Hello,

Our university laboratory teaches prosthetics and shows its work at open days. We need a bench demonstrator: a myoelectric right hand on its forearm, lying palm up on a table and steered by an electrode armband that a student or visitor wears. Its control board should lie open beside it for people to see. Nobody wears the hand itself, so it needs neither a socket nor a moving wrist. We expect to order five sets a year.

It should pass for an adult's hand, 170 to 210 mm from wrist to middle fingertip, and be soft to touch. For our carrying case, hand and forearm together may be 420 mm long and weigh 1.1 kg, and the forearm may be 100 mm wide and 85 mm deep.

Each digit must move on its own, for an open hand, a fist, a pointing finger, a thumb and index pinch, and a grasp round a 70 mm glass. We want 0.5 kg held in the grasp, 3 N at each fingertip, and an empty hand that closes within half a second. An open fingertip must bear a 5 N push toward the back of the hand. Visitors will hold on to moving fingers, and nothing may overheat when they do.

The band must suit forearms 240 to 270 mm round, tolerate sweat and run eight hours on a charge. Its wearer must never be connected to the mains or to the motors' supply. For the hand we have 6 V bench supplies, fused at 15 A.

Please aim for 1,500 euros a set in parts and outside work. A small prototype workshop will build them; it has one technician and no budget for metal moulds.

Regards

---

**What the fingers ask of the motors**

Five independent digits mean five motors. The hard case is 3 N at a fingertip: it must be held anywhere in the bend, by a joint no thicker than a finger. The 5 N push on an open finger should end in a solid stop, not in the drive. A blocked finger is normal use here, so stall is a load case for every piece that carries the pull.

**Motors in the forearm, cords to the fingers**

Motors in the palm would keep the transmission short. But a standard hobby servo measures 43 mm from floor to horn, and the palm is 32 mm thick at the knuckles. Small gearmotors would fit, but each needs its own driver and position sensor, and five sets of those strain 1,500 euros. A hobby servo contains both. So five 60 g servos sit in the forearm, and each winds a braided cord.

Three abreast take 61 mm. The tapering forearm is only about 50 mm wide inside at the front row's floor, so two stand in front and three behind. The middle rear servo is turned round, which puts its pulley 20 mm ahead of its neighbours'. The rear row stands 7 mm higher, and its cords clear the front pulleys by about 2 mm.

**Pulley radius: travel against pull**

A finger's root joint turns 90° on a drum of 7.5 mm radius, so it takes 11.8 mm of cord. I estimate that 3 N at the fingertip needs up to 62 N of cord at the worst bend. The return spring adds up to 9 N, and the cord's guides about a tenth.

- A pulley of 8 mm radius gives 0.58 N m / 8 mm = 73 N at the servo's rated torque, which is too little.
- One of 3.8 mm would use 178° of a 180° servo and leave nothing for adjustment.
- At 5.5 mm the servo turns 123° and pulls 106 N rated, 318 N at stall. The grip then takes about 0.43 N m of the rated 0.58.

At stall the cord's eye presses on its 4 mm post with 318 N / (0.8 × 4 mm²) = 99 MPa. Printed nylon would crush, so the pulleys are milled from aluminium 6061-T6.

**Three joints from one cord**

One cord over all three joints would let a finger wrap itself round odd shapes, but the fingertip's place would then depend on friction and contact. A pinch needs a known fingertip. So the cord turns only the root joint, and two crossed links bend the outer joints in step. The price is a finger that doesn't adapt to what it holds.

The links are 1.2 mm stainless steel, cut by laser. The joints turn on hardened 3 × 18 mm dowels, pressed into both cheeks of a fork and free in the tongue between them. At a finger's root the cord runs 2.6 mm off the middle, so the nearer cheek takes about 73 of its 106 N: 73 N / (4.25 × 3 mm²) = 6 MPa from the cord alone. Stall makes it 17 MPa, and up to an estimated 40 with the finger's load; a sintered fork must prove that before release.

A second driven cord could open the finger, but it would need retensioning as both bed in. A spring in the palm does it and keeps the flexor taut: 4.1 N open and 9.3 N closed, at 0.44 N/mm. A heel 11.5 mm behind each finger's root pin stops it when open. The 5 N push at the middle finger's pad makes 5 × 91 mm = 0.46 N m, or about 45 N on that heel.

**Carrying the pull back to the wrist**

Four fingers at rated pull draw their knuckles toward the forearm with 4 × 106 = 424 N. A thin tray would fold, so the knuckles stand against a bulkhead across the palm, and three 3 mm ribs carry the thrust to the wrist block. That block is clamped between the forearm shells. The servo bed's rear lugs bear on shoulders in the lower shell, so its screws don't take the cords' pull alone. At stall the four fingers draw 4 × 318 = 1,272 N; bulkhead and ribs have still to be worked out for that, and thickened if they fall short.

Between pulley and drum, the flexors bend only in polished ceramic eyelets: in the guide ahead of the servos, at the wrist and in each knuckle. Printed plastic would be sawn through by the braid.

**Printed frame, cast skin**

At five sets a year no hard mould pays. The shells, palm and finger segments are sintered PA12: the shells for an outside without layer steps, the others because their slots and forks need no supports in powder. The pin bores are reamed afterwards, because a sintered hole is too rough for a press fit. The servo bed, the guide and the armband's housings have a face to lie on, so they are filament-printed in ABS at less cost.

The skin is 1 mm silicone, cast in printed moulds and stretched by 0.2 mm a side over all but the fingertips and the ball of the thumb. Thumb sleeve and palm cover are moulded apart, so that both come off their cores, and are then bonded in a half lap. A silicone web closes the back of each finger's root joint.

**An armband with no wire to the hand**

A cable from the band to the control board would tie the wearer to the motors' supply. The band therefore has its own cell and sends its signals by radio. A two-pole switch gives the cell either to the band or to the charger, never both. The charging socket lies behind the strap's bar, where the strap covers it in use.

A soft strip would fit any arm, but would flex the boards' solder joints. Three rigid housings on two hinges of 60° each follow the arm instead. Squeezed O-rings hold the hinges where they are set. Twelve stainless discs form five measuring pairs and one reference. Each measuring pair is bolted straight to its own amplifier, so the weak signal crosses no loose wire. The band's main board is varnished against sweat.

**When a visitor holds a finger**

Half a second after a servo is blocked, the controller backs it off to 0.25 A. Five blocked servos then make 5 × 6 V × 0.25 A = 7.5 W, which leaves through the shells' walls and through slots at the rear. If the firmware fails, a 70 °C switch under any servo cuts the servo rail. Each servo also has its own fuse, and the board has a stop switch.

**Assembly and service**

Each digit is built from its tip inward and pinned to its knuckle; the thumb is pinned to the palm. The hand, still without its palm cover, is screwed to the lower shell by two screws of its own, so it can be run and adjusted with the forearm open. The servos are driven to the open position before horns and pulleys go on, so the horn's teeth and the servo's zero set the cords. The servo leads leave through a rear grommet, with a cable tie behind it against a pull. The pins' seats in the forks go right through, so a punch drives the pins out.

**Check against the brief**

- Hand length 170 to 210 mm: met, 190 with the nail.
- Overall length 420 mm: met, about 375.
- Forearm 100 × 85 mm: met, 90 × 74.
- Mass 1.1 kg: estimated at 0.9, to be weighed.
- Soft to touch: met; silicone covers the hand.
- Closing in 0.5 s: not shown yet for an empty hand. 123° / 330°/s = 0.37 s at no-load speed leaves 0.13 s for starting and for the pull of spring and skin, so it must be timed; the thumb is quicker.
- 3 N at each fingertip: to be tested; it rests on the estimated cord force.
- 0.5 kg in the grasp: to be tested. Four fingertips press with 12 N, which at a friction of 0.5 on both sides holds 12 N against a weight of 5 N.
- 5 N on an open fingertip: met, at about 1 MPa on the heel against PA12's 45 or so.
- 70 mm glass and the five gestures: to be tested.
- Blocked fingers: to be tested for temperature, also with the firmware halted, when a stalled servo takes 6 V × 2.3 A = 13.8 W. If its switch opens too late for the winding, its fuse must be smaller.
- Arms 240 to 270 mm round: the 275 mm strap reaches, with about 100 mm of overlap on the largest; electrode contact is to be tested.
- Sweat: to be tested. The wings' windows let it reach four amplifiers, whose boards need varnish too.
- Eight hours: met, 200 mAh / 14 mA = 14 h.
- Wearer kept apart from mains and motors: met; in use no wire leaves the band, and the switch parts the charger from its circuit.
- 6 V, 15 A supply: met, 5 × 2.3 = 11.5 A at stall.
- 1,500 euros: not costed; quotes must be in before release. Hobby servos, printed moulds, one knuckle for all four fingers and one tip for two of them serve it.

Weak spots I accept: the nylon palm yields in a hard grasp, by an estimated 1.7 mm at the knuckles. Only the servos' angles are measured, not the joints'. Thumb and index meet at about half and a third of their ranges, so the controller must not close both further together.

design.py (build123d, millimetres) builds the pieces and their assembly, and ends with product, the parts list, where each made piece names the folder of its shop programs. Its other words: bodies: what moves as one, the first standing still; joins: how the copies of a body hold; joints: a tree, each at 0 in the pose drawn; holds_by: the pair that keeps a setting, or hand, or load; lifted: off the floor for this move; stops: copies that meet at the end of a range; loops: pins that close a linkage; couples: gears, screws, belts and cables; cables: drawn only; order: each copy with the way it comes from, and how far; show: about six seconds of the product at work; slack: loose by nature, but captive; beside: lies by the product; slings: cloth or cord fast to two bodies; bends: pressed aside as the other moves; in_place: wound, tied or threaded where it sits; yearly: how many are made in a year; spec: the ratings, loads, sizes and flows of such a product; drives: what moves each axis; tools: tool points with their payload. Part 1 of 4:

FILE: design.py
"""Myoelectric right hand on its forearm, palm up, with electrode armband and control board.

Five servos in the forearm each wind a cord that turns the root joint of one digit; two crossed links bend its outer joints in step, and a spring opens it.
The wrist is at y = 0 and the fingers point to -y. A digit's own frame has y along it, x along its pins and z toward its pad.
"""
import functools
import math
from bisect import bisect
from itertools import accumulate

from build123d import *


# ---------------------------------------------------------------- general
FAR = 120  # reach of a cutter that goes through everything
FIT = 0.2  # play a side where one print sits in another
MERGE = 1  # a feature reaches so far into the one that carries it
LEAD_IN = 0.4  # chamfer at the mouth of a bore
SMALL_SCREW, LARGE_SCREW = 2.2, 2.9  # pan-head screws for plastics
LONG, KNUCKLE_SCREW_LENGTH = 9.5, 13  # their length, and that of the knuckles' screws
PILOT = {SMALL_SCREW: 1.7, LARGE_SCREW: 2.3}
CLEAR = {SMALL_SCREW: 2.5, LARGE_SCREW: 3.3}
RECESS = {SMALL_SCREW: 4.6, LARGE_SCREW: 6}
HEAD = {SMALL_SCREW: (4.2, 1.8), LARGE_SCREW: (5.5, 2.4)}  # across, high
TIP_ROOM = 1  # below a screw's tip
SIDE_FULLNESS = 2.4  # of every lofted section: 2 is an ellipse

# ---------------------------------------------------------------- forearm
ARM_LENGTH, ARM_EDGE, REAR_SKEW = 180.5, 2, 6  # the rear face is turned so many degrees in plan
ARM_WALL = 2.5
PARTING = 32  # height of the seam between the shells
LIP_HEIGHT, LIP_WALL = 2, 1.1
# y, left, right, bottom, top, fullness above and below, depth of the flute
FOREARM = [(0, -33, 32, 7, 55, 2.5, 2.6, 0), (35, -33.5, 34, 2, 59, 2.5, 3.3, 0), (63, -34.5, 37, 0, 63, 2.6, 4, 0.5), (88, -36, 40.5, 0, 66, 2.6, 4, 1),
           (115, -40, 42.5, 0, 70, 2.6, 4, 2), (140, -43, 44.5, 0, 73, 2.6, 4, 2.5), (165, -45, 45, 0, 74, 2.6, 4, 3), (190, -44.5, 45, 0, 73.5, 2.6, 4, 3.5)]
FLUTE_AT, FLUTE_WIDTH = -0.6, 0.2  # as parts of the half width
WRIST_SCREWS, REAR_SCREWS = [(-26, 17), (24, 17)], [(-34, 131), (38.5, 165)]
SHELL_BOSS, SHELL_SCREW, SHELL_SCREW_LENGTH, SHELL_CLEAR = 9, 3, 16, 3.4  # ISO 7045 M3
INSERT_D, INSERT_LENGTH = 4, 5  # heat-set
SHELL_GRIP = SHELL_SCREW_LENGTH - INSERT_LENGTH  # from a screw's head to its insert
OUTLET = (20, 17)  # place across and height of the leads' grommet in the rear wall
GROMMET_HOLE, GROMMET_PANEL, GROMMET_BORE, GROMMET_D, GROMMET_FLANGE = 14, 1.5, 10, 18, 2
VENT_WIDTH, VENT_PITCH = 2.5, 6  # slots in the rear wall: air comes in low and leaves high
LOW_VENTS, HIGH_VENTS = (-10, 15, 6, 14), (0, 52, 9, 22)  # place across and height of a row's middle; its slots' number and length
TIE_BUNDLE, TIE_STRAP, TIE_HEAD = 8, (2.5, 1), (5, 4.7, 3.6)  # cable tie 2.5 x 100; behind the grommet it takes a pull on the leads

# ---------------------------------------------------------------- drives
SERVO_LENGTH, SERVO_WIDTH, SERVO_UP, SERVO_DOWN, SERVO_AXIS = 40.4, 20, 10, 26.7, 10.1  # standard hobby servo; z = 0 under its ears
EAR_SPAN, EAR_THICK, EAR_PITCH, EAR_HOLE = 54.5, 2.5, (49.5, 10), 4.4
SERVO_MID = SERVO_AXIS - SERVO_LENGTH / 2
COLLAR_D, COLLAR_TOP, SPLINE_D, SPLINE_TEETH, SPLINE_TOP = 13, 11.6, 5.9, 25, 15.4
SERVO_LEAD_Z = 4 - SERVO_DOWN
SERVO_STALL, SERVO_SPEED, SERVO_AMPS = 1.75, 330, 2.3  # N m, degrees a second and A at stall, on 6 V; its full 2 N m need 6.8 V
PROTECTOR_SIZE, PROTECTOR_X, PROTECTOR_PITCH = (13.5, 5.4, 2.4), -22, 2.6  # a bimetal switch on each case's floor, under the motor; from lead to lead
HORN_D, HORN_THICK, HORN_TOP, HORN_HUB, HORN_LIFT, HORN_SCREW_LENGTH = 17, 3, 16.6, 8.4, 0.5, 5
CORD_D, RETURN_CORD_D, CORD_RADIUS = 0.8, 0.5, 5.5  # flexor, return cord; the flexor's radius on its pulley
PULLEY_D, PULLEY_PLATE, PULLEY_GAP, PULLEY_EYE, PULLEY_POST = 20, 1.5, 1.4, 6, 4  # the cord runs in the gap between plate and horn
PULLEY_TOP, GROOVE_Z = HORN_TOP + PULLEY_GAP + PULLEY_PLATE, HORN_TOP + PULLEY_GAP / 2
CORE_ARC, ANCHOR_ANGLE = (90, 215), 55  # start and span of the pulley's core from the cord's post; where that post stands when the digit is open
CORE_CORNER = 1.2  # inside radius where the core runs into the second post
CLAMP_RADIUS, CLAMP_SCREW, CLAMP_PITCH, CLAMP_SCREW_LENGTH, CLAMP_CLEAR = 6.25, 2, 0.4, 6, 2.2  # ISO 10642 M2, into the horn; flush, since cords pass over them
FRONT_BANK, REAR_BANK = Vector(2, 89, 33), Vector(2.5, 146, 40)  # middle of each row of servos, under the ears
FRONT_PITCH, REAR_PITCH = 24, 20.7
# digit: bank, offset across it, and 1 if the shaft is at the rear end
SERVOS = {"Thumb": (REAR_BANK, -REAR_PITCH, 1), "Index": (FRONT_BANK, -FRONT_PITCH / 2, 1), "Middle": (REAR_BANK, 0, -1),
          "Ring": (FRONT_BANK, FRONT_PITCH / 2, 1), "Little": (REAR_BANK, REAR_PITCH, 1)}
BED_UNDERSIDE, BED_FRONT, BED_HALF, BED_SEAT, BED_POST = 24, 48, 30.5, 3, 7
BED_SCREWS = [(-12, 57), (16, 57), (-24.5, 106), (28.5, 106)]
BED_EAR = 8  # square lug round each of the rear two; it bears on a shoulder in the shell, which takes the cords' pull
BEAM_HEIGHT, BEAM_WIDTH = FRONT_BANK.Z - BED_UNDERSIDE, 7.4  # under a row of ears
LEDGE_RIB = 5  # three of them tie the rearmost beam to the shell's rear wall
GUIDE_Y, GUIDE_THICK, GUIDE_FEET, GUIDE_FOOT, GUIDE_RIM = 57.5, 5, (-21, 25), (7, 5), 3.3  # foot: wide, high; rim: from an eye's middle
GUIDE_SCREW_Y = BED_FRONT + GUIDE_FOOT[0] / 2  # ahead of the plate, which the cords tip toward the servos
LOW_ROW, HIGH_ROW = 49.5, 54  # the rear servos' cords pass over the front pulleys
GUIDE_EYES = {"Thumb": (-11.5, HIGH_ROW), "Index": (-6, LOW_ROW), "Middle": (2, HIGH_ROW), "Ring": (10, LOW_ROW), "Little": (15.5, HIGH_ROW)}  # x and z
# A flexor bends only in its liners, in the guide, the wrist and a finger's knuckle: polished ceramic eyelets with a trumpet bore.
LINER_D, LINER_LENGTH, LINER_FLANGE, LINER_BORE, LINER_MOUTH, LINER_SEAT = 4, 6, (5.5, 1), 1.8, 3.6, 4.2  # flange: across, thick
# A spring in the palm pulls each digit open with 4.1 N, rising to 9.3 N; so it also keeps the flexor taut however far that beds in.
# Music wire of 2300 MPa: at full stroke its coils bear 500 MPa and its hooks 970.
SPRING_D, SPRING_WIRE, SPRING_FREE, SPRING_FITTED, SPRING_COILS, SPRING_TENSION = 7, 0.7, 27.3, 32, 22, 2  # TENSION: newtons wound in
SPRING_LUGS = {"Thumb": (-7, -67.5, 11), "Index": (-22.5, -27, 12), "Middle": (0, -27, 9.5), "Ring": (15, -22, 10.5), "Little": (28, -18, 15)}  # its fixed end
SPRING_LUG, HOOK_HOLE, SPRING_ROOM = (2, 5), 1.8, 0.8  # the lug's thickness and length; play round the coils and the hook

# ---------------------------------------------------------------- wrist block
FLANGE_THICK, PLUG_LENGTH, PLUG_WALL, WRIST_EAR_THICK = 2, 6, 2.5, 8
WRIST_EYES, LINER_BOSS = {"Thumb": (-21, 21.5), "Index": (0, 34), "Middle": (5.5, 36.5), "Ring": (11, 34), "Little": (17, 35)}, 8  # x and z
SHELF_SCREWS, SHELF_Z, SHELF_THICK, SHELF_LENGTH = [(-10, 10.5), (10, 10.5)], 20, 4, 15  # they hold the hand to the lower shell while the upper one is off
TENON_X, TENON_LENGTH, TENON_Z, TENON_THICK = (-13, 19), 9, (15, 47), 8
TENON_SCREWS, TENON_SEAT = [(-7, -6.5), (13, -6.5)], 3

# ---------------------------------------------------------------- palm
SKIN, STRETCH = 1, 0.2  # wall of the soft covers, and how far they are drawn into what they grip
PALM_WALL = 2.2
# the cover's outside, rows as for the forearm
PALM = [(-106, -37.5, 57.5, 5, 31.5, 10, 10, 0), (-86, -37.5, 56.5, 0, 32, 9, 9, 0), (-68, -37.5, 55.5, 0, 36.5, 6, 9, 0), (-52, -38, 53, 0, 45, 4, 4.7, 0),
        (-32, -39, 47, 1, 51, 3.2, 3.2, 0), (-16, -38.5, 40.5, 3, 54, 2.8, 2.8, 0), (0, -36, 33, 5.5, 56.5, 2.6, 2.6, 0)]
# the ball of the thumb and its web, in the frame of the thumb's first segment
THENAR = [(-14, -6, 6, -6, 6, 2.2, 2.2, 0), (-6, -10, 15, -18, 16, 2.2, 2.2, 0), (6, -14, 20, -23, 30, 2.2, 2.2, 0), (20, -16, 19, -21, 39, 2, 2.2, 0),
          (33, -15.5, 16.5, -18, 35, 2, 2.2, 0), (45, -14.5, 14.8, -16, 24, 2.1, 2.3, 0), (54, -13.8, 13.9, -14.4, 17.2, 2.3, 2.4, 0), (61, -12.9, 12.9, -12.9, 14.3, 2.4, 2.4, 0)]
THENAR_BLEND = 12
HEM, FOLD = (2.5, 0.6), (1.2, 0.4)  # width and height of the bead round the cuff, and of the fold across the palm
FOLD_LINE = [(-7, -84), (12, -78), (32, -72), (54, -68.5)]  # in plan
FINGER_ROOTS = [(-50, -97), (-24, -98.5), (0, -99), (20, -95), (41, -87.5), (66, -80)]  # the cover's edge, in plan
BODY_SETBACK, LID_SETBACK = 12, 23  # the frame ends so far behind it
PALM_SEAM = [(0, 31), (-100, 18)]  # y and z of the seam between body and lid
LID_POSTS, LID_POST_D, LID_POST_TOP, LID_SEAT, LID_SOCKET = [(10.5, -60), (27, -50)], 6, 28, 3, 1
# The cords pull the knuckles against a bulkhead, and three ribs carry that thrust to the wrist: one along the wall under the thumb, two between the springs.
BULKHEAD = [(-40, -63), (-15, -63), (-11, -67), (3, -67), (7, -62), (24, -60), (27, -57), (60, -51), (60, -57), (28, -65), (8, -71.5), (-12, -72), (-40, -69)]  # in plan
PALM_RIBS = [[(-33.5, -65), (-35, -30), (-34.5, -16), (-32, 0)], [(9, -67), LID_POSTS[0], (7, -8)], [(28, -62), LID_POSTS[1], (21.5, -20), (21, 0)]]  # in plan
BULKHEAD_TOP, RIB_THICK = 21.5, 3  # it ends under the knuckles' liners, the ribs at the seam
THUMB_BAY, FINGER_BAY = (13.5, 14.5), (15, 12)  # half width and depth of the room that a digit sweeps
PUNCH_HOLE = 4  # in the palm's wall, in line with each pin of the thumb's fork
THUMB_NOTCH = [(-50, -12), (-17, -12), (-8, -20), (-8, -45), (-11, -55), (-11, -95), (-50, -95)]  # in the lid

# ---------------------------------------------------------------- digits
# digit: root joint; yaw, pitch and roll; lengths from joint to joint and on to the sleeve's tip;
# width and thickness over the sleeve at the first, second and third joint and at the pad (thicknesses
DIGITS = {
    "Thumb": ((-25, -29, 31), (-42.5, 48, -120), (58, 39, 26), ((21, 23), (25.5, 26), (25, 26), (21, 19))),
    "Index": ((-24.3, -87.5, 19), (0.5, 3, 10), (36, 23, 22), ((23, 20.5), (25, 20.5), (23, 19.5), (20, 17.5))),
    "Middle": ((-0.7, -91, 19), (2, 3, 0), (41, 26, 30), ((22.5, 20.5), (25, 20.5), (24, 19.5), (20.5, 17.5))),
    "Ring": ((20.3, -85, 19), (7.5, 3, -4), (39, 25, 30), ((20.5, 20.5), (24, 20.5), (24, 19.5), (20.5, 17.5))),
    "Little": ((41.8, -79, 19), (10.5, 3, -6), (32, 21, 28), ((22, 20), (23.5, 20), (21.5, 19), (18, 16.5)))}
FINGERS = list(DIGITS)[1:]
# For the fingers and for the thumb, which is raised and rolled so that its pad meets the index's:
# the root joint's range from its stop, and the part of it at which the digit stands; the radius of each hinge, and the slant of each joint's two faces;
# the depth of the heel, by which the first segment stops against its fork; the cords' radius on the root's drum, and their groove's place beside the link;
# radius and angle of the pin that holds their eyes;
# for each link, radius and angle (toward the back) of its pin in a fork, then radius and angle (toward the pad) of its pin in the next joint's tongue
FINGER = {"range": 90, "pose": 0, "hinges": (8, 7, 7), "reliefs": (46, 47, 43), "heel": 11.5, "lever": 7.5, "groove": -2.6, "anchor": (10.5, -45),
          "cranks": ((4.8, 6, 4.2, 65), (4.5, 10, 4.7, 65))}
THUMB = {"range": 60, "pose": 0.2, "hinges": (9, 9, 9), "reliefs": (31, 34, 47), "heel": 13.5, "lever": 9, "groove": 2.6, "anchor": (11.5, 35),
         "cranks": ((6.3, 7, 4.2, 77), (6.5, 11, 4.2, 74))}
HEEL_FULLNESS, CHEEK_EDGE = 6, 1  # of the section at a heel; the chamfer round a root fork's cheeks
TIP_LENGTH, WAIST, CREASE, CREASE_HALF = 12, 0.6, 0.9, 3.5  # round end; narrowing between joints; depth and half width of a crease
SLEEVE_START, CORE_PRINT = 6, 18  # past the joint at its root; a cover's room runs so far out of its mouth, where the mould holds the core
SLEEVE_STEP, SEGMENT_STEP, THENAR_STEP = 1.9, 2.2, 2  # from one section of their lofts to the next
CUFF_END, LAP_WALL = 12, 0.6  # a cuff runs straight so far past its joint; the thumb's is bonded flush into the palm cover, each with that wall
# A web of silicone sheet closes the back of each finger's root joint and holds the sleeve's cuff: it is bonded to the cuff, and pegged and clamped under the knuckle.
# In a fist it stretches 17 mm together with the sleeve, and pulls with about 3 N.
WEB_WIDTH, WEB_TAB, WEB_PEG = 16, (12, 10.5), (2.5, -6.5)  # its tab's width and length; the peg across, and its place
WEB_GRIP, WEB_SQUEEZE = 0.1, 0.2  # on the peg, and under the knuckle
NAIL_SIZE, NAIL_RISE, NAIL_FREE, NAIL_DOME = (0.65, 18), 0.4, 2, 19  # width as a part of the pad's, and length; over the skin; past the tip; of its curve
PIVOT_D, PIN_D, PIN_LENGTH, SHORT_PIN, PIN_LEAD = 3, 2.5, 18, 8, 0.4  # ISO 8734 dowels, of a joint and of a link: the long ones cross a fork, the short ones a tongue
# Their nylon seats bear about 10 MPa in a held grip, and under 40 in the moment of a stall.
PIN_PRESS, PIN_RUN, PIN_PASS = 0.05, 0.1, 0.5  # a reamed seat is so much under its pin; a running bore, and a slot through a tongue, so much over it
PIN_VENT, ANCHOR_SHIFT = 1.5, 2  # the hole to push out the cords' pin; its middle lies so far toward their groove
TONGUE, HINGE_GAP, RIM_GAP = 9, 0.25, 0.4  # width; play beside it, and round the rim of any hinge, which prints rougher
LINK_THICK, LINK_EYE, LINK_WIDTH, LINK_BORE, LINK_SLOT = 1.2, 5, 3, 2.55, 1.7
CORD_SLIT, DRUM_RIM = 1.6, 1  # width of the cords' groove; its rim stands so far over their middle
KNUCKLE_WIDTH, KNUCKLE_TOP, KNUCKLE_LENGTH, KNUCKLE_ROUND, THUMB_FORK_LENGTH = 18, 9.25, 20, 2, 17  # TOP: over its pin
KNUCKLE_SCREWS, KNUCKLE_SEAT, POCKET_DEPTH, POCKET_WALL = [(-5.6, -12.5), (4, -13.5)], -3, 4, 2
CORD_TUNNEL, HOOK_BAY = ((-3.6, -0.4), (-9, -5)), 4.5  # x and z of the return cord's way through a knuckle; depth of the recess for the spring's hook

# ---------------------------------------------------------------- armband
BAND_AT = Location((84.5, 11, 0), (0, 0, -4))
BAND_WIDTH, BAND_THICK, BAND_WALL, BAND_SIDE = 55, 14, 1.6, 2  # thickness and walls
BAND_HINGE_Y, BAND_HINGE_DROP, BAND_RANGE, BAND_POSE = 18, 4, 60, 22  # the axis lies DROP under the skin face
BAND_EAR, BAND_LUG, BAND_HINGE_R = 2.9, 6, 3  # widths of the wing's ear and of the middle's lug
O_RING, RING_GAP = (3, 1.5), 1.1  # bore and cord; squeezed between ear and lug, a pair holds a wing with about 20 N mm, three times its weight's
BUSH_D, BUSH_BORE, BUSH_LENGTH = 3, 2.3, BAND_EAR + RING_GAP  # the hinge screw is tight on it, and the ear turns on it
WING_RADIUS, WING_START, WING_SWEEP, WING_POCKET = 40, 3, 50, (1.5, 45)  # skin face; degrees along it
WING_STATIONS, BAR_STATION, BAR_DEPTH = (11, 33), 58, 6.5
LUG_R, STRAP_GAP, BAR_D, BAR_BORE = 5.5, 26, 3, 3.05
ELECTRODE_D, ELECTRODE_THICK, ELECTRODE_ROWS, ELECTRODE_PITCH, ELECTRODE_EDGE = 13, 2, 36, 14.6, 0.4
ELECTRODE_RING, ELECTRODE_RING_WIDTH, ELECTRODE_DIMPLE = 9, 0.8, 2
TALL_ELECTRODE = 4  # of the pairs next to the hinges, so that all come within 0.6 of an arm of 220 to 300 round
STUD_D, STUD_PITCH, STUD_LENGTH, STUD_CLEAR, STUD_NECK = 3, 0.5, 6.5, 3.2, (2.3, 1.5)  # M3; its thread relief across and long
BAND_WINDOW = (17, 7)
SPOT_FACE, AMP_DEPTH, AMP_BOSS = 0.3, 3, 6
BAND_POST_X, BAND_POST_D, BAND_LID_BOSS_D, BAND_LID_BOSS, BAND_LID_SEAT = 22, 5.5, 6.6, 3.4, 2
WING_LIP_PLAY, WING_LIP, PIVOT_BORE = 0.3, 1.3, BUSH_D + FIT  # the first two in degrees along a wing
WIRE_PORT = (-9.5, 11, 4.5)  # x, width and height of the wires' way through a hinge
# The charging socket is glued into the near wing's end, behind the bar, so the strap covers it while the band is worn.
CHARGE_SOCKET, CHARGE_PLACE, CHARGE_PITCH, CHARGE_PIN = (6.4, 4.3, 2.4), (-8, 9.3), 2, (0.5, 3.5)  # its size; x and depth; a pin's side and length
WIRE_SLEEVE = (3, 0.5)  # length and wall
SWITCH_AT, SWITCH_WINDOW = (-11.5, -4.5), (11, 7)  # the band's switch, whose slider is flush with the back, and its window in the lid
STRAP_WIDTH, STRAP_THICK, STRAP_LAP, STRAP_SEAM, STRAP_TUCK = 25, 1.5, 12, 0.05, 30  # the lap is sewn; TUCK: its angle toward the strap
STRAP_RISE, STRAP_FALL, STRAP_CREST, STRAP_LOOP, STRAP_TAIL = (50, 22), 35, 6, 16, 55  # angle and length; angle; radii; length
STRAP_EYE = 4.5  # loose round its bar
STRAP_FOLD = (2, 48)  # radius and length of the end that lies folded in the loop; the band closes on arms up to 300 round
CELL_SIZE, CELL_DEPTH = (31.5, 20, 4), 11.25  # pouch cell 402030; it has 0.85 over it for its tolerance and for swelling
CELL_TAPE = (28, 12, 0.8)  # foam
INSULATOR = (36, 25, 0.25)  # fish paper between the pouch and the electrodes' nuts

# ---------------------------------------------------------------- boards and leads
AMP_SIZE, BAND_BOARD_SIZE, CONTROL_SIZE = (46, 12, 1), (50, 22, 1), (45, 35, 1.6)
BOARD_CORNER, BOARD_HOLE, PAD_PITCH, HEADER_PITCH = 2, 2.4, 1.7, 2.54
AMP_PADS = (-10.5, 0)  # middle of an amplifier's row of wire pads
TAG_TURN, BAND_BOARD_Z = 35, 5.6  # the reference's solder tags point so many degrees away from the radio's antenna; the band board's underside
# Sockets on the band board's lid side, JST SH (1 mm) and Molex PicoBlade (1.25 mm): x, the side that the mouth faces, poles and pitch
BAND_SOCKETS = {"cell": (-13.5, 1, 2, 1.25), "far wing": (-3.5, 1, 6, 1), "middle": (6.2, 1, 5, 1), "near wing": (7.2, -1, 6, 1), "charger": (15.3, -1, 2, 1)}
SOCKET_Y, SOCKET_MOUTH, SOCKET_DROP = 3.9, 6.6, 1.5  # their middles and mouths, and their wires under the board
CONTROL_TILT = 1.65  # it lies on one edge and on the tails of its header
CONTROL_AT = Location((171, 208.5, CONTROL_SIZE[0] / 2 * math.sin(math.radians(CONTROL_TILT))), (0, 0, 49.5)) * Rot(0, -CONTROL_TILT, 0)
SERVO_PADS = {digit: (-19.5 + k * HEADER_PITCH, 9.7) for k, digit in enumerate(("Ring", "Middle", "Little", "Thumb", "Index"))}  # middle of three
POWER_PADS, CLIP_PAD, GUARD_PADS = [(-19.5, -7.5), (-19.5, -2.7)], (-19.5, -14), (-11.2, -15.3)  # plus and minus; ground; middle of the protectors' two
WIRE_D, POWER_WIRE_D, BAND_WIRE_D, FINE_WIRE_D, POWER_HOLE = 1.2, 1.9, 1, 0.6, 1.6  # the supply's wires are of 0.75 mm2, with a thin wall
PLUG_SIZE, SOCKET_SIZE, PLUG_DEPTH, PLUG_GRIP = (12, 7.7, 2.6), (12, 9.3, 4.2), 7, 0.05  # three-pin servo connector at 2.54 pitch
PLUGS = {"Thumb": (87, 164.5, 3), "Index": (79, 180, 0), "Middle": (104, 176, 88), "Ring": (116, 187, -10), "Little": (124, 158, 55), "Guard": (111, 158, 78)}  # x, y and heading
POWER_PLUG_AT, POWER_PLUG_SIZE, POWER_PIN = (78.5, 121, 180), (13, 8, 4.5), (1.2, 5.5)
CHARGE_PLUG_AT, CHARGE_PLUG_SIZE = (180.5, -41.5, 28), (22, 7, 4)
BAND_PLUG_AT, BAND_PLUG_SIZE = (102.7, -44.4, 195), (8, 6.4, 2.4)
CLIP_AT, BOOT_LENGTH, BOOT_D, JAW_SIZE = (168.5, 179, -6), 27, 9.5, (3, 3, 2)
TAG_AT, TAG_SIZE, TAG_EYE = (158, -56, 15), (11, 12, 0.3), 3.6


# ---------------------------------------------------------------- details of bought pieces
SERVO_CORNER, SERVO_SEAM, SERVO_FLOOR, SERVO_PORT, SPLINE_SUNK, SPLINE_GAP = 1, 0.25, 9, (3, 4.5, 1.9), 2, 0.3
M3_HEAD, M3_POINT = (5.6, 2.4), (1.15, 0.36)  # ISO 7045
M2_HEAD, M2_POINT, M2_SOCKET = 4.48, (0.8, 0.2), (1.3, 0.8)  # ISO 10642: across; its socket across flats, and deep
M3_NUT = (5.5, 1.5)  # ISO 4035: across flats, high
SOLDER_TAG, SOLDER_TAIL, SOLDER_EYE = (5.5, 0.3), (12, 3), (10.5, 1.4)  # its ring across, and thick; its tail's reach and width; place and size of its eye
M3_WASHER = (7, 3.2, 0.5)  # ISO 7089, and DIN 137 pressed flat: outside, bore, thickness
WIRE_POCKET, PLUG_SHELL, POWER_PITCH, POWER_PIN_SUNK, JAW_GAP = (4, 2), 0.8, 3, 2, 0.3

UP, DOWN = (Align.CENTER, Align.CENTER, Align.MIN), (Align.CENTER, Align.CENTER, Align.MAX)


# ================================================================ lofts and cutters
def contour(row, mid=None, count=24):
    """The closed outline of a row, square to y; it is widest at the height mid."""
    y, x0, x1, z0, z1, above, below, flute = row
    mid, fine = (z0 + z1) / 2 if mid is None else mid, []
    for k in range(481):
        across, up = math.sin(k * math.pi / 240), -math.cos(k * math.pi / 240)
        u = math.copysign(round(abs(across), 12) ** (2 / (above if up > 0 else below)), across)
        z = mid + (z1 - mid if up > 0 else z0 - mid) * round(abs(up), 12) ** (2 / SIDE_FULLNESS)
        dent = flute * math.exp(-(((u - FLUTE_AT) / FLUTE_WIDTH) ** 2)) * min(max(3 * up, 0), 1)
        fine.append(Vector((x0 + x1) / 2 + (x1 - x0) / 2 * u, y, z - dent))
    run = [0, *accumulate((b - a).length for a, b in zip(fine, fine[1:]))]
    spots = [(bisect(run, s := run[-1] * ((k + count // 12) % count) / count) - 1, s) for k in range(count)]
    points = [fine[i] + (fine[i + 1] - fine[i]) * ((s - run[i]) / (run[i + 1] - run[i])) for i, s in spots]
    return Wire([Edge.make_spline(points, periodic=True, parameters=list(range(count + 1)))])


def even(rows, step):
    """Rows at even steps, on curves that pass through the given ones and never overshoot them."""
    gaps = [math.hypot(b[0] - a[0], max(abs(v - u) for u, v in zip(a[1:5], b[1:5]))) for a, b in zip(rows, rows[1:])]
    rates = [[(v - u) / h for u, v in zip(a, b)] for a, b, h in zip(rows, rows[1:], gaps)]
    slopes = [rates[0], *([2 * p * q / (p + q) if p * q > 0 else 0 for p, q in zip(a, b)] for a, b in zip(rates, rates[1:])), rates[-1]]
    ends, count, out = [0, *accumulate(gaps)], round(sum(gaps) / step), []
    for i in range(count + 1):
        k = min(bisect(ends, s := i * ends[-1] / count) - 1, len(gaps) - 1)
        t, h = (s - ends[k]) / gaps[k], gaps[k]
        out.append([(1 + 2 * t) * (1 - t) ** 2 * a + t * (1 - t) ** 2 * h * p + t * t * (3 - 2 * t) * b + t * t * (t - 1) * h * q
                    for a, b, p, q in zip(rows[k], rows[k + 1], slopes[k], slopes[k + 1])])
    return out


def inset(rows, wall, past=(0, 0)):
    """The rows of the room behind a wall; it runs so far past the first and the last row."""
    out = []
    for k, row in enumerate(rows):
        a, b = rows[max(k - 1, 0)], rows[min(k + 1, len(rows) - 1)]
        sides = [row[i] + wall * math.hypot(1, (b[i] - a[i]) / (b[0] - a[0])) * (1 if i % 2 else -1) for i in range(1, 5)]
        out.append((row[0] - past[0] * (k == 0) + past[1] * (k == len(rows) - 1), *sides, *row[5:]))
    return out


def domed(rows, length):
    """The rows, closed by a round end of that length after the last."""
    y, x0, x1, z0, z1, *rest = rows[-1]
    z = (z0 + z1) / 2
    return rows + [(y + length * math.sqrt(1 - f * f), x0 * f, x1 * f, z + (z0 - z) * f, z + (z1 - z) * f, *rest) for f in (0.9, 0.75, 0.55, 0.35, 0.12)]


def lofted(rows, step, mid=None, count=24):
    return Solid.make_loft([contour(row, mid, count) for row in even(rows, step)])


def block(xs, ys, zs):
    """A box between two values on each axis."""
    return Solid.make_box(*(abs(b - a) for a, b in (xs, ys, zs)), Plane((min(xs), min(ys), min(zs))))


def prism(points, plane, half):
    """A polygon on that plane, extruded so far to each side."""
    face = Face(Wire.make_polygon([plane.from_local_coords(p) - plane.z_dir * half for p in points]))
    return Solid.extrude(face, plane.z_dir * 2 * half)


def turned(profile):
    """The solid of revolution about z of a profile of (radius, z)."""
    return Solid.revolve(Face(Wire.make_polygon([(r, 0, z) for r, z in profile])), 360, Axis.Z)


def bore(d, start, end, lead=LEAD_IN, beyond=0.5):
    """Cutter for a hole from start to end with a lead-in at each mouth."""
    start, end = Vector(start), Vector(end)
    r, length = d / 2, (end - start).length
    profile = [(0, -beyond), (r + lead, -beyond), (r + lead, 0), (r, lead), (r, length - lead), (r + lead, length), (r + lead, length + beyond), (0, length + beyond)]
    return Plane(start, z_dir=end - start).location * turned(profile)


def screw_seat(size, through):
    """Cutter for a screw whose head bears on z = 0: its recess above, its clearance hole below."""
    return turned([(0, FAR / 4), (RECESS[size] / 2, FAR / 4), (RECESS[size] / 2, 0), (CLEAR[size] / 2, 0), (CLEAR[size] / 2, -through), (0, -through)])


def pilot(size, depth):
    """Cutter for the pilot hole of a screw that goes so deep under z = 0."""
    r = PILOT[size] / 2
    return turned([(0, 0), (r + LEAD_IN, 0), (r, -LEAD_IN), (r, -depth - TIP_ROOM), (0, -depth - TIP_ROOM)])


def spot(place, *point):
    """Where a point of a placed piece lies."""
    return (place * Pos(*point)).position


def way(place, *direction):
    return spot(place, *direction) - place.position


# ================================================================ forearm
REAR_FACE = Pos(0, ARM_LENGTH, 0) * Rot(0, 0, REAR_SKEW) * Rot(-90, 0, 0)  # z points out of it, y down
OUTLET_AT = REAR_FACE * Pos(OUTLET[0], -OUTLET[1], GROMMET_PANEL - ARM_WALL)


@functools.cache
def forearm(wall=0):
    """The forearm's outside, or what lies so far inside it; the wrist end is open."""
    return lofted(inset(FOREARM, wall, (wall, 0)), 13, PARTING, 36).split(Plane(REAR_FACE).offset(-wall), Keep.BOTTOM)


def forearm_skin():
    rear = forearm().faces().sort_by(Axis.Y)[-1]
    return forearm().fillet(ARM_EDGE, rear.edges())


def shell_screws():
    """x, y and the height of the insert's top; the wrist pair clamps the wrist block's ears."""
    return [(x, y, PARTING - WRIST_EAR_THICK / 2) for x, y in WRIST_SCREWS] + [(x, y, PARTING) for x, y in REAR_SCREWS]


def wall_boss(x, y, d, zs):
    """A boss between two heights that runs out sideways into the nearer wall."""
    with BuildPart() as boss:
        with BuildSketch(Plane.XY.offset(zs[0])):
            with Locations((x + math.copysign(d, x), y)):
                SlotCenterToCenter(2 * d, d)
        extrude(amount=zs[1] - zs[0])
    return boss.part


def bed_shoulder(x, y):
    """The block ahead of the bed's lug at that screw; it runs out into the nearer wall."""
    face, low = y - BED_EAR / 2, BED_UNDERSIDE / 2
    profile = [(face - BED_POST, low), (y, low), (y, BED_UNDERSIDE), (face, BED_UNDERSIDE), (face, PARTING - MERGE), (face - MERGE, PARTING), (face - BED_POST, PARTING)]
    return prism(profile, Plane.YZ.offset(x + math.copysign(1.5 * BED_POST, x)), 2 * BED_POST)


def vents(across, height, count, length):
    """Cutter for a row of upright slots through the rear wall."""
    with BuildPart() as slots:
        with BuildSketch(Plane(REAR_FACE)):
            with Locations((across, -height)):
                with GridLocations(VENT_PITCH, 0, count, 1):
                    SlotOverall(length, VENT_WIDTH, rotation=90)
        extrude(amount=ARM_WALL + MERGE, both=True)
    return slots.part


def make_lower_shell():
    with BuildPart() as room:
        add(forearm(ARM_WALL))
        for x, y, z in shell_screws():
            add(wall_boss(x, y, SHELL_BOSS, (0, z)), mode=Mode.SUBTRACT)
        with Locations(*[(x, y, BED_UNDERSIDE) for x, y in BED_SCREWS[:2]], *[(x, y, SHELF_Z) for x, y in SHELF_SCREWS]):
            Cylinder(BED_POST / 2, PARTING, align=DOWN, mode=Mode.SUBTRACT)
        for x, y in BED_SCREWS[2:]:
            add(wall_boss(x, y, BED_POST, (0, BED_UNDERSIDE)), mode=Mode.SUBTRACT)
            add(bed_shoulder(x, y), mode=Mode.SUBTRACT)
        for x in (BED_SPAN[0], REAR_BANK.X - LEDGE_RIB / 2, BED_SPAN[1] - LEDGE_RIB):
            add(block((x, x + LEDGE_RIB), (REAR_BANK.Y + SERVO_WINDOW, 2 * FAR), (BED_UNDERSIDE, PARTING)), mode=Mode.SUBTRACT)
    with BuildPart() as lip:
        add(forearm(ARM_WALL - LIP_WALL))
        add(block((-FAR, FAR), (0, 2 * FAR), (PARTING, PARTING + LIP_HEIGHT)), mode=Mode.INTERSECT)
        for x, y in REAR_SCREWS:
            add(wall_boss(x, y, SHELL_BOSS + 2 * FIT, (0, FAR)), mode=Mode.SUBTRACT)
    with BuildPart() as shell:
        add(forearm_skin())
        split(bisect_by=Plane.XY.offset(PARTING), keep=Keep.BOTTOM)
        add(lip.part)
        add(room.part, mode=Mode.SUBTRACT)
        add(high_beam(1))  # holds the rear servos' rear ears down
        add(servo_cutters([digit for digit, (bank, _, _) in SERVOS.items() if bank is REAR_BANK]), mode=Mode.SUBTRACT)
        with Locations(*shell_screws()):
            Cylinder(INSERT_D / 2, INSERT_LENGTH + TIP_ROOM, align=DOWN, mode=Mode.SUBTRACT)
        with Locations(*[(x, y, BED_UNDERSIDE) for x, y in BED_SCREWS]):
            add(pilot(LARGE_SCREW, LONG - BED_SEAT), mode=Mode.SUBTRACT)
        with Locations(*[(x, y, SHELF_Z) for x, y in SHELF_SCREWS]):
            add(pilot(LARGE_SCREW, LONG - SHELF_THICK), mode=Mode.SUBTRACT)
        with Locations(OUTLET_AT):
            Cylinder(GROMMET_HOLE / 2, 2 * ARM_WALL, mode=Mode.SUBTRACT)
            Cylinder(GROMMET_D / 2 + FIT, ARM_WALL, align=UP, mode=Mode.SUBTRACT)  # thins the wall to the grommet's groove
        add(vents(*LOW_VENTS), mode=Mode.SUBTRACT)
    return shell.part


def make_upper_shell():
    with BuildPart() as room:
        add(forearm(ARM_WALL))
        for x, y, z in shell_screws():
            add(wall_boss(x, y, SHELL_BOSS, (2 * PARTING - z, FAR)), mode=Mode.SUBTRACT)
    with BuildPart() as rebate:
        add(forearm(ARM_WALL - LIP_WALL - FIT))
        split(bisect_by=Plane.XY.offset(PARTING + LIP_HEIGHT + FIT), keep=Keep.BOTTOM)
        for x, y in REAR_SCREWS:
            add(wall_boss(x, y, SHELL_BOSS, (0, FAR)), mode=Mode.SUBTRACT)
    with BuildPart() as shell:
        add(forearm_skin())
        split(bisect_by=Plane.XY.offset(PARTING), keep=Keep.TOP)
        add(rebate.part, mode=Mode.SUBTRACT)
        add(room.part, mode=Mode.SUBTRACT)
        with Locations(*[(x, y, z + SHELL_GRIP) for x, y, z in shell_screws()]):
            Cylinder(RECESS[LARGE_SCREW] / 2, FAR, align=UP, mode=Mode.SUBTRACT)
            Cylinder(SHELL_CLEAR / 2, SHELL_GRIP, align=DOWN, mode=Mode.SUBTRACT)
        add(vents(*HIGH_VENTS), mode=Mode.SUBTRACT)
    return shell.part


# ================================================================ drives
def kind(digit):
    return THUMB if digit == "Thumb" else FINGER


def servo_sweep(digit):
    return kind(digit)["range"] * kind(digit)["lever"] / CORD_RADIUS


def servo_at(digit):
    bank, across, end = SERVOS[digit]
    return Location(bank + Vector(across, -end * SERVO_MID, 0), (0, 0, 90 * end))


def protector_at(digit):
    return servo_at(digit) * Pos(PROTECTOR_X, 0, -SERVO_DOWN)


def pulley_at(digit):
    return Location(servo_at(digit).position, (0, 0, ANCHOR_ANGLE + kind(digit)["pose"] * servo_sweep(digit)))


SERVO_WINDOW = SERVO_LENGTH / 2 + 2 * FIT  # from the middle of a row to the beam at each end
BED_SPAN = (REAR_BANK.X - BED_HALF, REAR_BANK.X + BED_HALF)
EAR_HOLES = [(SERVO_MID + a * EAR_PITCH[0] / 2, b * EAR_PITCH[1] / 2) for a in (-1, 1) for b in (-1, 1)]
CLAMPS = [(CLAMP_RADIUS, 0), (0, CLAMP_RADIUS)]  # the first holds the cord
HORN_HOLES = CLAMPS + [(-x, -y) for x, y in CLAMPS]
GUIDE_SCREWS = [(x, GUIDE_SCREW_Y) for x in GUIDE_FEET]
GUIDE_SPAN = (GUIDE_FEET[0] - GUIDE_FOOT[0] / 2, GUIDE_FEET[1] + GUIDE_FOOT[0] / 2)


def high_beam(side):
    """The beam under the rear servos' front (-1) or rear (1) ears."""
    return block(BED_SPAN, [REAR_BANK.Y + side * y for y in (SERVO_WINDOW, SERVO_WINDOW + BEAM_WIDTH)], (REAR_BANK.Z - BEAM_HEIGHT, REAR_BANK.Z))


def servo_cutters(digits):
    """The pilot holes under these servos' ears, and the notches that let their leads pass as they go in."""
    with BuildPart() as cutters:
        for digit in digits:
            with Locations(servo_at(digit)):
                with Locations(*EAR_HOLES):
                    add(pilot(LARGE_SCREW, LONG - EAR_THICK - M3_WASHER[2]))
                add(block((0, SERVO_AXIS + 2 * WIRE_D), (-2 * WIRE_D, 2 * WIRE_D), (BED_UNDERSIDE - SERVOS[digit][0].Z, 0)))
    return cutters.part


def make_servo_bed():
    """Two beams under the servos' ears, joined by a spine between the front two."""
    front, low = FRONT_BANK, (BED_UNDERSIDE, FRONT_BANK.Z)
    spine = (FRONT_PITCH - SERVO_WIDTH) / 2 - 2 * FIT
    with BuildPart() as bed:
        add(block(GUIDE_SPAN, (BED_FRONT, front.Y - SERVO_WINDOW), low))
        add(block((front.X - spine, front.X + spine), (front.Y - SERVO_WINDOW, front.Y + SERVO_WINDOW), low))
        add(block(BED_SPAN, (front.Y + SERVO_WINDOW, REAR_BANK.Y - SERVO_WINDOW), low))
        add(high_beam(-1))
        with Locations(*[(x, y, front.Z) for x, y in BED_SCREWS[2:]]):
            Box(BED_EAR, BED_EAR, BEAM_HEIGHT, align=DOWN)
        add(servo_cutters(SERVOS), mode=Mode.SUBTRACT)
        with Locations(*[(x, y, BED_UNDERSIDE + BED_SEAT) for x, y in BED_SCREWS]):
            add(screw_seat(LARGE_SCREW, BED_SEAT), mode=Mode.SUBTRACT)
        with Locations(*[(x, y, front.Z) for x, y in GUIDE_SCREWS]):
            add(pilot(SMALL_SCREW, LONG - GUIDE_FOOT[1]), mode=Mode.SUBTRACT)
    return bed.part


def make_front_guide():
    """A plate with a liner's seat for each cord, on a screwed flange; y = 0 is its middle plane."""
    base, (foot, foot_height), eyes = FRONT_BANK.Z, GUIDE_FOOT, GUIDE_EYES.values()
    left, right = GUIDE_FEET[0] + foot / 2 - MERGE, GUIDE_FEET[1] - foot / 2 + MERGE
    with BuildPart() as guide:
        with BuildSketch(Plane.XZ):
            Polygon((left, base), (right, base), (right, LOW_ROW - GUIDE_RIM), (left, LOW_ROW - GUIDE_RIM), align=None)
            with Locations(*eyes):
                Circle(GUIDE_RIM)
            make_hull()
        extrude(amount=GUIDE_THICK / 2, both=True)
        add(block(GUIDE_SPAN, (BED_FRONT - GUIDE_Y, GUIDE_THICK / 2), (base, base + foot_height)))
        with Locations(*[(x, y - GUIDE_Y, base) for x, y in GUIDE_SCREWS]):
            Cylinder(CLEAR[SMALL_SCREW] / 2, foot_height, align=UP, mode=Mode.SUBTRACT)
        for x, z in eyes:
            add(bore(LINER_SEAT, (x, -GUIDE_THICK / 2, z), (x, GUIDE_THICK / 2, z), LEAD_IN / 2), mode=Mode.SUBTRACT)
    return guide.part


def make_pulley():
    """A plate on a C-shaped core and two posts, screwed down on the disc horn; the cord's spliced eye is captive round the free post."""
    root, eye = CORD_RADIUS - CORD_D / 2, PULLEY_EYE / 2
    with BuildPart() as pulley:
        with Locations((0, 0, PULLEY_TOP)):
            Cylinder(PULLEY_D / 2, PULLEY_PLATE, align=DOWN)
        chamfer(pulley.faces().sort_by(Axis.Z)[0].edges(), LEAD_IN)
        with BuildSketch(Plane.XY.offset(HORN_TOP)) as core:
            SlotArc(Edge.make_circle((root + eye) / 2, start_angle=CORE_ARC[0], end_angle=sum(CORE_ARC)), root - eye)
            with Locations(*CLAMPS):
                Circle(PULLEY_POST / 2)
            fillet(core.vertices().filter_by_position(Axis.Y, (root + eye) / 2, root), CORE_CORNER)
        extrude(amount=PULLEY_GAP)
        Cylinder(eye, FAR, mode=Mode.SUBTRACT)  # centres it on the horn screw's head
        with Locations(*[(x, y, PULLEY_TOP) for x, y in CLAMPS]):
            CounterSinkHole(CLAMP_CLEAR / 2, M2_HEAD / 2, counter_sink_angle=90)
    return pulley.part


def make_slack_spring():
    with BuildPart() as spring:
        with BuildSketch():
            Circle(SPRING_D / 2)
            Circle(SPRING_D / 2 - SPRING_WIRE, mode=Mode.SUBTRACT)
        extrude(amount=SPRING_FITTED)
    return spring.part


# ================================================================ wrist
WRIST_LINER_Y = LINER_LENGTH - LINER_FLANGE[1] - FLANGE_THICK
# each liner's place, with its flange on z = 0 and toward the servos
GUIDE_LINERS = {digit: Location((x, GUIDE_Y + GUIDE_THICK / 2, z), (-90, 0, 0)) for digit, (x, z) in GUIDE_EYES.items()}
WRIST_LINERS = {digit: Location((x, WRIST_LINER_Y, z), (-90, 0, 0)) for digit, (x, z) in WRIST_EYES.items()}


def make_wrist_block():
    """A flange between forearm and palm, which the cover's cuff grips: plug, ears, shelf and the liners' bosses behind it, two tenons in front."""
    ear_z = PARTING - WRIST_EAR_THICK / 2
    with BuildPart() as wrist:
        add(palm(SKIN - STRETCH))
        add(block((-FAR, FAR), (-FLANGE_THICK, 0), (0, FAR)), mode=Mode.INTERSECT)
        extrude(Face(contour(inset(FOREARM, ARM_WALL + 2 * FIT)[0], PARTING, 36)), PLUG_LENGTH, dir=(0, 1, 0))
        extrude(Face(contour(inset(FOREARM, ARM_WALL + PLUG_WALL)[0], PARTING, 36)), PLUG_LENGTH, dir=(0, 1, 0), mode=Mode.SUBTRACT)
        with BuildSketch(Plane.XY.offset(ear_z)):
            for x, y in WRIST_SCREWS:
                with Locations((x, y)):
                    Circle(WRIST_EAR_THICK / 2)
                    Rectangle(WRIST_EAR_THICK, y, align=(Align.CENTER, Align.MAX))
                    Circle(SHELL_CLEAR / 2, mode=Mode.SUBTRACT)
        extrude(amount=WRIST_EAR_THICK)
        with BuildSketch(Plane.XY.offset(SHELF_Z)):
            Rectangle(2 * SHELF_SCREWS[1][0] + SHELL_BOSS, SHELF_LENGTH, align=(Align.CENTER, Align.MIN))
            with Locations(*SHELF_SCREWS):
                Circle(CLEAR[LARGE_SCREW] / 2, mode=Mode.SUBTRACT)
        extrude(amount=SHELF_THICK)
        add(prism([(0, SHELF_Z), (SHELF_LENGTH, SHELF_Z), (SHELF_LENGTH, SHELF_Z + SHELF_THICK), (0, PARTING - MERGE)], Plane.YZ, SHELF_THICK))  # its rib
        for z, inward in zip(TENON_Z, (1, -1)):
            add(block(TENON_X, (-FLANGE_THICK, -FLANGE_THICK - TENON_LENGTH), (z, z + inward * TENON_THICK)))
        with Locations(*tenon_screws(0)):
            add(pilot(LARGE_SCREW, LONG - TENON_SEAT), mode=Mode.SUBTRACT)
        with Locations(*WRIST_LINERS.values()):
            Cylinder(LINER_BOSS / 2, WRIST_LINER_Y, align=DOWN)
            add(bore(LINER_SEAT, (0, 0, 0), (0, 0, -WRIST_LINER_Y - FLANGE_THICK), LEAD_IN / 2), mode=Mode.SUBTRACT)
    return wrist.part


def tenon_screws(off):
    """Places so far off the tenons' faces, z pointing away from them: two under the palm body, two over the lid."""
    return [Location((x, y, z + side * off), (90 - 90 * side, 0, 0)) for z, side in zip(TENON_Z, (-1, 1)) for x, y in TENON_SCREWS]


# ================================================================ digits
def polar(radius, angle):
    """A point of a digit's middle plane, so many degrees from its length toward its pad."""
    return Vector(0, radius, 0).rotate(Axis.X, angle)


def crank_pins(digit, k):
    """The pins of link k: in the fork of joint k, and in the tongue of the next joint."""
    fork, back, tongue, pad = kind(digit)["cranks"][k]
    return polar(fork, -back), polar(tongue, pad)


def link_length(digit, k):
    fork, tongue = crank_pins(digit, k)
    return (polar(DIGITS[digit][2][k], 0) + tongue - fork).length


def bends(digit, part=1):
    """The three joints' angles from their stops, with the root at that part of its range."""
    angles = [part * kind(digit)["range"]]
    for k, (_, _, crank, pad) in enumerate(kind(digit)["cranks"]):
        reach = polar(DIGITS[digit][2][k], 0) - crank_pins(digit, k)[0].rotate(Axis.X, -angles[k])
        corner = math.acos((link_length(digit, k) ** 2 - reach.length ** 2 - crank ** 2) / (2 * reach.length * crank))
        angles.append(math.degrees(math.atan2(reach.Z, reach.Y) + corner) - pad)
    return angles


def pose(digit):
    return bends(digit, kind(digit)["pose"])


@functools.cache
def segment_at(digit, k):
    """The frame of segment k (0 to 2), with its origin on its joint."""
    root, (yaw, pitch, roll), lengths, _ = DIGITS[digit]
    if k == 0:
        return Pos(*root) * Rot(0, 0, 180 + yaw) * Rot(pitch, 0, 0) * Rot(0, roll, 0)
    return segment_at(digit, k - 1) * Pos(0, lengths[k - 1], 0) * Rot(pose(digit)[k], 0, 0)


def fork_at(digit, k=0):
    """The frame of the fork in which segment k turns."""
    return segment_at(digit, k) * Rot(-pose(digit)[k], 0, 0)


def link_ends(digit, k):
    fork, tongue = crank_pins(digit, k)
    return spot(fork_at(digit, k), *fork), spot(segment_at(digit, k + 1), *tongue)


def link_at(digit, k):
    start, end = link_ends(digit, k)
    return Plane(start, x_dir=end - start, z_dir=way(segment_at(digit, k), 1, 0, 0)).location * Pos(0, 0, -LINK_THICK / 2)


def link_swing(digit, k, part):
    """How far link k has turned on its fork's pin."""
    angles, (fork, tongue) = bends(digit, part), crank_pins(digit, k)
    along = (polar(DIGITS[digit][2][k], 0) + tongue.rotate(Axis.X, angles[k + 1])).rotate(Axis.X, angles[k]) - fork
    return math.degrees(math.atan2(along.Z, along.Y))


def anchor(digit):
    return polar(*kind(digit)["anchor"]) + Vector(math.copysign(ANCHOR_SHIFT, kind(digit)["groove"]), 0, 0)


def joint_pins(digit):
    return [fork_at(digit, k) for k in range(3)]

def link_pins(digit):
    """Those of the links in the first two forks."""
    return [fork_at(digit, k) * Pos(crank_pins(digit, k)[0]) for k in range(2)]


def short_pins(digit):
    """One in each segment: the cords' anchor, then the links' pins."""
    return [segment_at(digit, k) * Pos(point) for k, point in enumerate((anchor(digit), crank_pins(digit, 0)[1], crank_pins(digit, 1)[1]))]


def tangent(digit, point, side):
    """Where a cord from that point meets the root's drum: on its pad side (1) or its back (-1)."""
    local, lever = spot(fork_at(digit).inverse(), *point), kind(digit)["lever"]
    angle = math.degrees(math.atan2(local.Z, local.Y) - side * math.acos(lever / math.hypot(local.Y, local.Z)))
    return angle % 360 if side > 0 else angle % 360 - 360


def on_drum(digit, angle):
    return spot(fork_at(digit), *(polar(kind(digit)["lever"], angle) + Vector(kind(digit)["groove"], 0, 0)))


def spring_at(digit):
    """From its lug toward the drum; it stretches that way as the digit closes."""
    lug = Vector(SPRING_LUGS[digit])
    along = on_drum(digit, tangent(digit, lug, -1)) - lug
    return Plane(lug, x_dir=Vector(0, 0, 1).cross(along), z_dir=along).location


def digit_row(y, size, less=0, crease=0, rise=0):
    width, thick = size
    return (y, less - width / 2, width / 2 - less, rise + less / 2 - thick / 2, rise + thick / 2 - less / 2 - crease, SIDE_FULLNESS, SIDE_FULLNESS, 0)


def heeled(digit, row):
    """The same row at a root, where the back is deeper and squarer."""
    y, x0, x1, _, z1, above, _, flute = row
    return (y, x0, x1, STRETCH - SKIN - kind(digit)["heel"], z1, above, HEEL_FULLNESS, flute)


def between(a, b):
    return (a[0] + b[0]) / 2, (a[1] + b[1]) / 2


def hinge_relief(side, angle):
    """All that lies beyond a segment's end face: square at the back, where it stops the joint, and slanted toward the pad."""
    reach = FAR / 4
    slant = reach * math.tan(math.radians(angle))
    return prism([(0, -reach), (0, 0), (-side * slant, reach), (side * reach, reach), (side * reach, -reach)], Plane.YZ, reach)


def hinge_disc(radius, width, edge=0):
    corner = [(radius - edge, width / 2), (radius, width / 2 - edge)] if edge else [(radius, width / 2)]
    return Rot(0, 90, 0) * turned([(0, width / 2), *corner, *[(r, -z) for r, z in corner[::-1]], (0, -width / 2)])


def tongue_radius(digit, k):
    return kind(digit)["hinges"][k] if k else kind(digit)["lever"] + DRUM_RIM


def anchor_seat(digit):
    """Cutter for the cords' pin, which is pressed in from +x against a shoulder."""
    r, vent, end = (PIN_D - PIN_PRESS) / 2, PIN_VENT / 2, SHORT_PIN / 2
    cone = (r - vent) * math.tan(math.radians(31))  # of the drill's point
    return Pos(anchor(digit)) * Rot(0, 90, 0) * turned([(0, FAR / 4), (r, FAR / 4), (r, -end), (vent, -end - cone), (vent, -FAR / 4), (0, -FAR / 4)])


def fork_pins(digit, k):
    """Place and diameter of the joint's pin, and of the next link's."""
    return [(Vector(), PIVOT_D)] + ([(crank_pins(digit, k)[0], PIN_D)] if k < 2 else [])


def fork_cutter(digit, k):
    """Leaves two round cheeks on what lies at -y, and a floor under a root's drum. The pins' seats go right through, so that a punch drives them out."""
    slot, rim, radius = TONGUE + 2 * HINGE_GAP, tongue_radius(digit, k) + RIM_GAP, kind(digit)["hinges"][k]
    with BuildPart() as cutter:
        add(hinge_relief(1, kind(digit)["reliefs"][k]))
        add(hinge_disc(radius, FAR) if k else hinge_disc(radius, KNUCKLE_WIDTH, CHEEK_EDGE), mode=Mode.SUBTRACT)
        add(hinge_disc(rim, slot) if k else block((-slot / 2, slot / 2), (-rim, rim), (-rim, FAR / 4)))
        for point, d in fork_pins(digit, k):
            add(Pos(point) * hinge_disc((d - PIN_PRESS) / 2, FAR / 2))
    return cutter.part


def tongue_cutter(digit, k):
    """Leaves a round tongue on what lies at +y, slit for the links. The fork's link pin passes it in an arc."""
    radius, relief = kind(digit)["hinges"][k], kind(digit)["reliefs"][k]
    with BuildPart() as cutter:
        add(hinge_relief(-1, relief))
        add(hinge_disc(tongue_radius(digit, k), TONGUE, LEAD_IN), mode=Mode.SUBTRACT)
        for side in (-1, 1):
            add(Pos(side * (TONGUE + PIN_LENGTH) / 2, 0, 0) * hinge_disc(radius + RIM_GAP, PIN_LENGTH))
        add(hinge_disc(tongue_radius(digit, k) + RIM_GAP, LINK_SLOT))
        add(bore(PIVOT_D + PIN_RUN, (-TONGUE / 2, 0, 0), (TONGUE / 2, 0, 0), LEAD_IN / 2))
        if k:
            point = crank_pins(digit, k - 1)[1]
            add(bore(PIN_D - PIN_PRESS, point - Vector(TONGUE / 2, 0, 0), point + Vector(TONGUE / 2, 0, 0), LEAD_IN / 2))
        if k < 2:
            crank, back, _, _ = kind(digit)["cranks"][k]
            with BuildSketch(Plane.YZ):
                with BuildLine() as middle:
                    CenterArc((0, 0), crank, -back, -2 * relief)
                SlotArc(middle.edge(), PIN_D + PIN_PASS)
            extrude(amount=TONGUE / 2 + HINGE_GAP, both=True)
    return cutter.part


def cord_slit(digit):
    """Cutter for the drum's groove; it opens the segment to pad and back, so that the cords' eyes can be laid round their pin."""
    with BuildPart() as slit:
        add(block((-CORD_SLIT / 2, CORD_SLIT / 2), (-FAR / 4, anchor(digit).Y + PIN_D + CORD_D), (-FAR / 4, FAR / 4)))
        add(hinge_disc(kind(digit)["lever"] - CORD_D / 2, FAR), mode=Mode.SUBTRACT)
    return Pos(kind(digit)["groove"], 0, 0) * slit.part


WEB_Z = STRETCH - SKIN - FINGER["heel"]  # the back of a finger sleeve's cuff


def web_pad(start, end):
    """A flat under a knuckle or a heel, level with the cuff, on which the web lies."""
    with BuildPart() as pad:
        add(block((-WEB_TAB[0] / 2, WEB_TAB[0] / 2), (start, end), (WEB_Z, MERGE - FINGER["heel"])))
        chamfer(pad.faces().sort_by(Axis.Z)[0].edges().filter_by(Axis.X), LEAD_IN)
    return pad.part


def forked_segment(digit, k):
    """A first or second segment: tongue, the link's tunnel, fork. The first one's tongue is the cords' drum, and behind it lies the heel."""
    _, _, lengths, sizes = DIGITS[digit]
    length, (near, far, after), (radius, next_radius) = lengths[k], sizes[k:k + 3], kind(digit)["hinges"][k:k + 2]
    fork, _, tongue, _ = kind(digit)["cranks"][k]
    root = [digit_row(-radius - MERGE, near, 0, CREASE), digit_row(CREASE_HALF, near, WAIST / 4, CREASE), digit_row(2 * CREASE_HALF, near, WAIST)]
    ahead = root + [digit_row(length / 2, between(near, far), WAIST)] if k else [heeled(digit, row) for row in (*root[:2], digit_row(CUFF_END, near, WAIST / 4))]
    rows = [*ahead, digit_row(length - 2 * CREASE_HALF, far, WAIST),
            digit_row(length - CREASE_HALF, far, WAIST / 4, CREASE), digit_row(length + next_radius + MERGE, between(far, after), WAIST, CREASE)]
    with BuildPart() as segment:
        add(lofted(inset(rows, SKIN - STRETCH), SEGMENT_STEP))
        add(tongue_cutter(digit, k), mode=Mode.SUBTRACT)
        with Locations((0, length, 0)):
            add(fork_cutter(digit, k + 1), mode=Mode.SUBTRACT)
        add(block((-LINK_SLOT / 2, LINK_SLOT / 2), (0, length), (-fork - LINK_WIDTH / 2, tongue + LINK_EYE / 2)), mode=Mode.SUBTRACT)
        if k == 0:
            if digit in FINGERS:
                add(web_pad(0, SLEEVE_START - FIT))
            add(cord_slit(digit), mode=Mode.SUBTRACT)
            add(anchor_seat(digit), mode=Mode.SUBTRACT)
    return segment.part


def tip_segment(digit):
    _, _, lengths, sizes = DIGITS[digit]
    rows = [digit_row(-kind(digit)["hinges"][2] - MERGE, sizes[2]), digit_row(0, sizes[2]), digit_row(lengths[2] - TIP_LENGTH, sizes[3])]
    with BuildPart() as segment:
        add(lofted(domed(inset(rows, SKIN), TIP_LENGTH - SKIN), 2.5))
        add(tongue_cutter(digit, 2), mode=Mode.SUBTRACT)
    return segment.part


def flat_link(digit, k):
    """Two eyes on a narrow shank, which passes the next joint's pin."""
    length = link_length(digit, k)
    with BuildPart() as link:
        with BuildSketch():
            Rectangle(length, LINK_WIDTH, align=(Align.MIN, Align.CENTER))
            with Locations((0, 0), (length, 0)):
                Circle(LINK_EYE / 2)
                Circle(LINK_BORE / 2, mode=Mode.SUBTRACT)
        extrude(amount=LINK_THICK)
    return link.part


def make_thumb_metacarpal():
    return forked_segment("Thumb", 0)


def make_thumb_proximal():
    return forked_segment("Thumb", 1)


def make_thumb_tip():
    return tip_segment("Thumb")


def make_index_proximal():
    return forked_segment("Index", 0)


def make_index_intermediate():
    return forked_segment("Index", 1)


def make_index_tip():
    return tip_segment("Index")


def make_middle_proximal():
    return forked_segment("Middle", 0)


def make_middle_intermediate():
    return forked_segment("Middle", 1)


def make_long_tip():
    """Of the middle and the ring finger."""
    return tip_segment("Middle")


def make_ring_proximal():
    return forked_segment("Ring", 0)


def make_ring_intermediate():
    return forked_segment("Ring", 1)


def make_little_proximal():
    return forked_segment("Little", 0)


def make_little_intermediate():
    return forked_segment("Little", 1)


def make_little_tip():
    return tip_segment("Little")


def make_thumb_long_link():
    return flat_link("Thumb", 0)


def make_thumb_short_link():
    return flat_link("Thumb", 1)


def make_index_long_link():
    return flat_link("Index", 0)


def make_index_short_link():
    return flat_link("Index", 1)


def make_middle_long_link():
    return flat_link("Middle", 0)


def make_middle_short_link():
    return flat_link("Middle", 1)


def make_ring_long_link():
    return flat_link("Ring", 0)


def make_ring_short_link():
    return flat_link("Ring", 1)


def make_little_long_link():
    return flat_link("Little", 0)


def make_little_short_link():
    return flat_link("Little", 1)


def root_fork(digit, length):
    """The fork that carries a digit, on a shank of that length; the digit's heel stops against the end of its floor."""
    with BuildPart() as fork:
        add(block((-KNUCKLE_WIDTH / 2, KNUCKLE_WIDTH / 2), (-length, kind(digit)["hinges"][0] + MERGE), (-kind(digit)["heel"], KNUCKLE_TOP)))
        fillet(fork.edges().filter_by(Axis.Y).group_by(Axis.Z)[-1], KNUCKLE_ROUND)
        add(fork_cutter(digit, 0), mode=Mode.SUBTRACT)
    return fork.part


KNUCKLE_LINER = Location((FINGER["groove"], -KNUCKLE_LENGTH, FINGER["lever"]), (90, 0, 0))
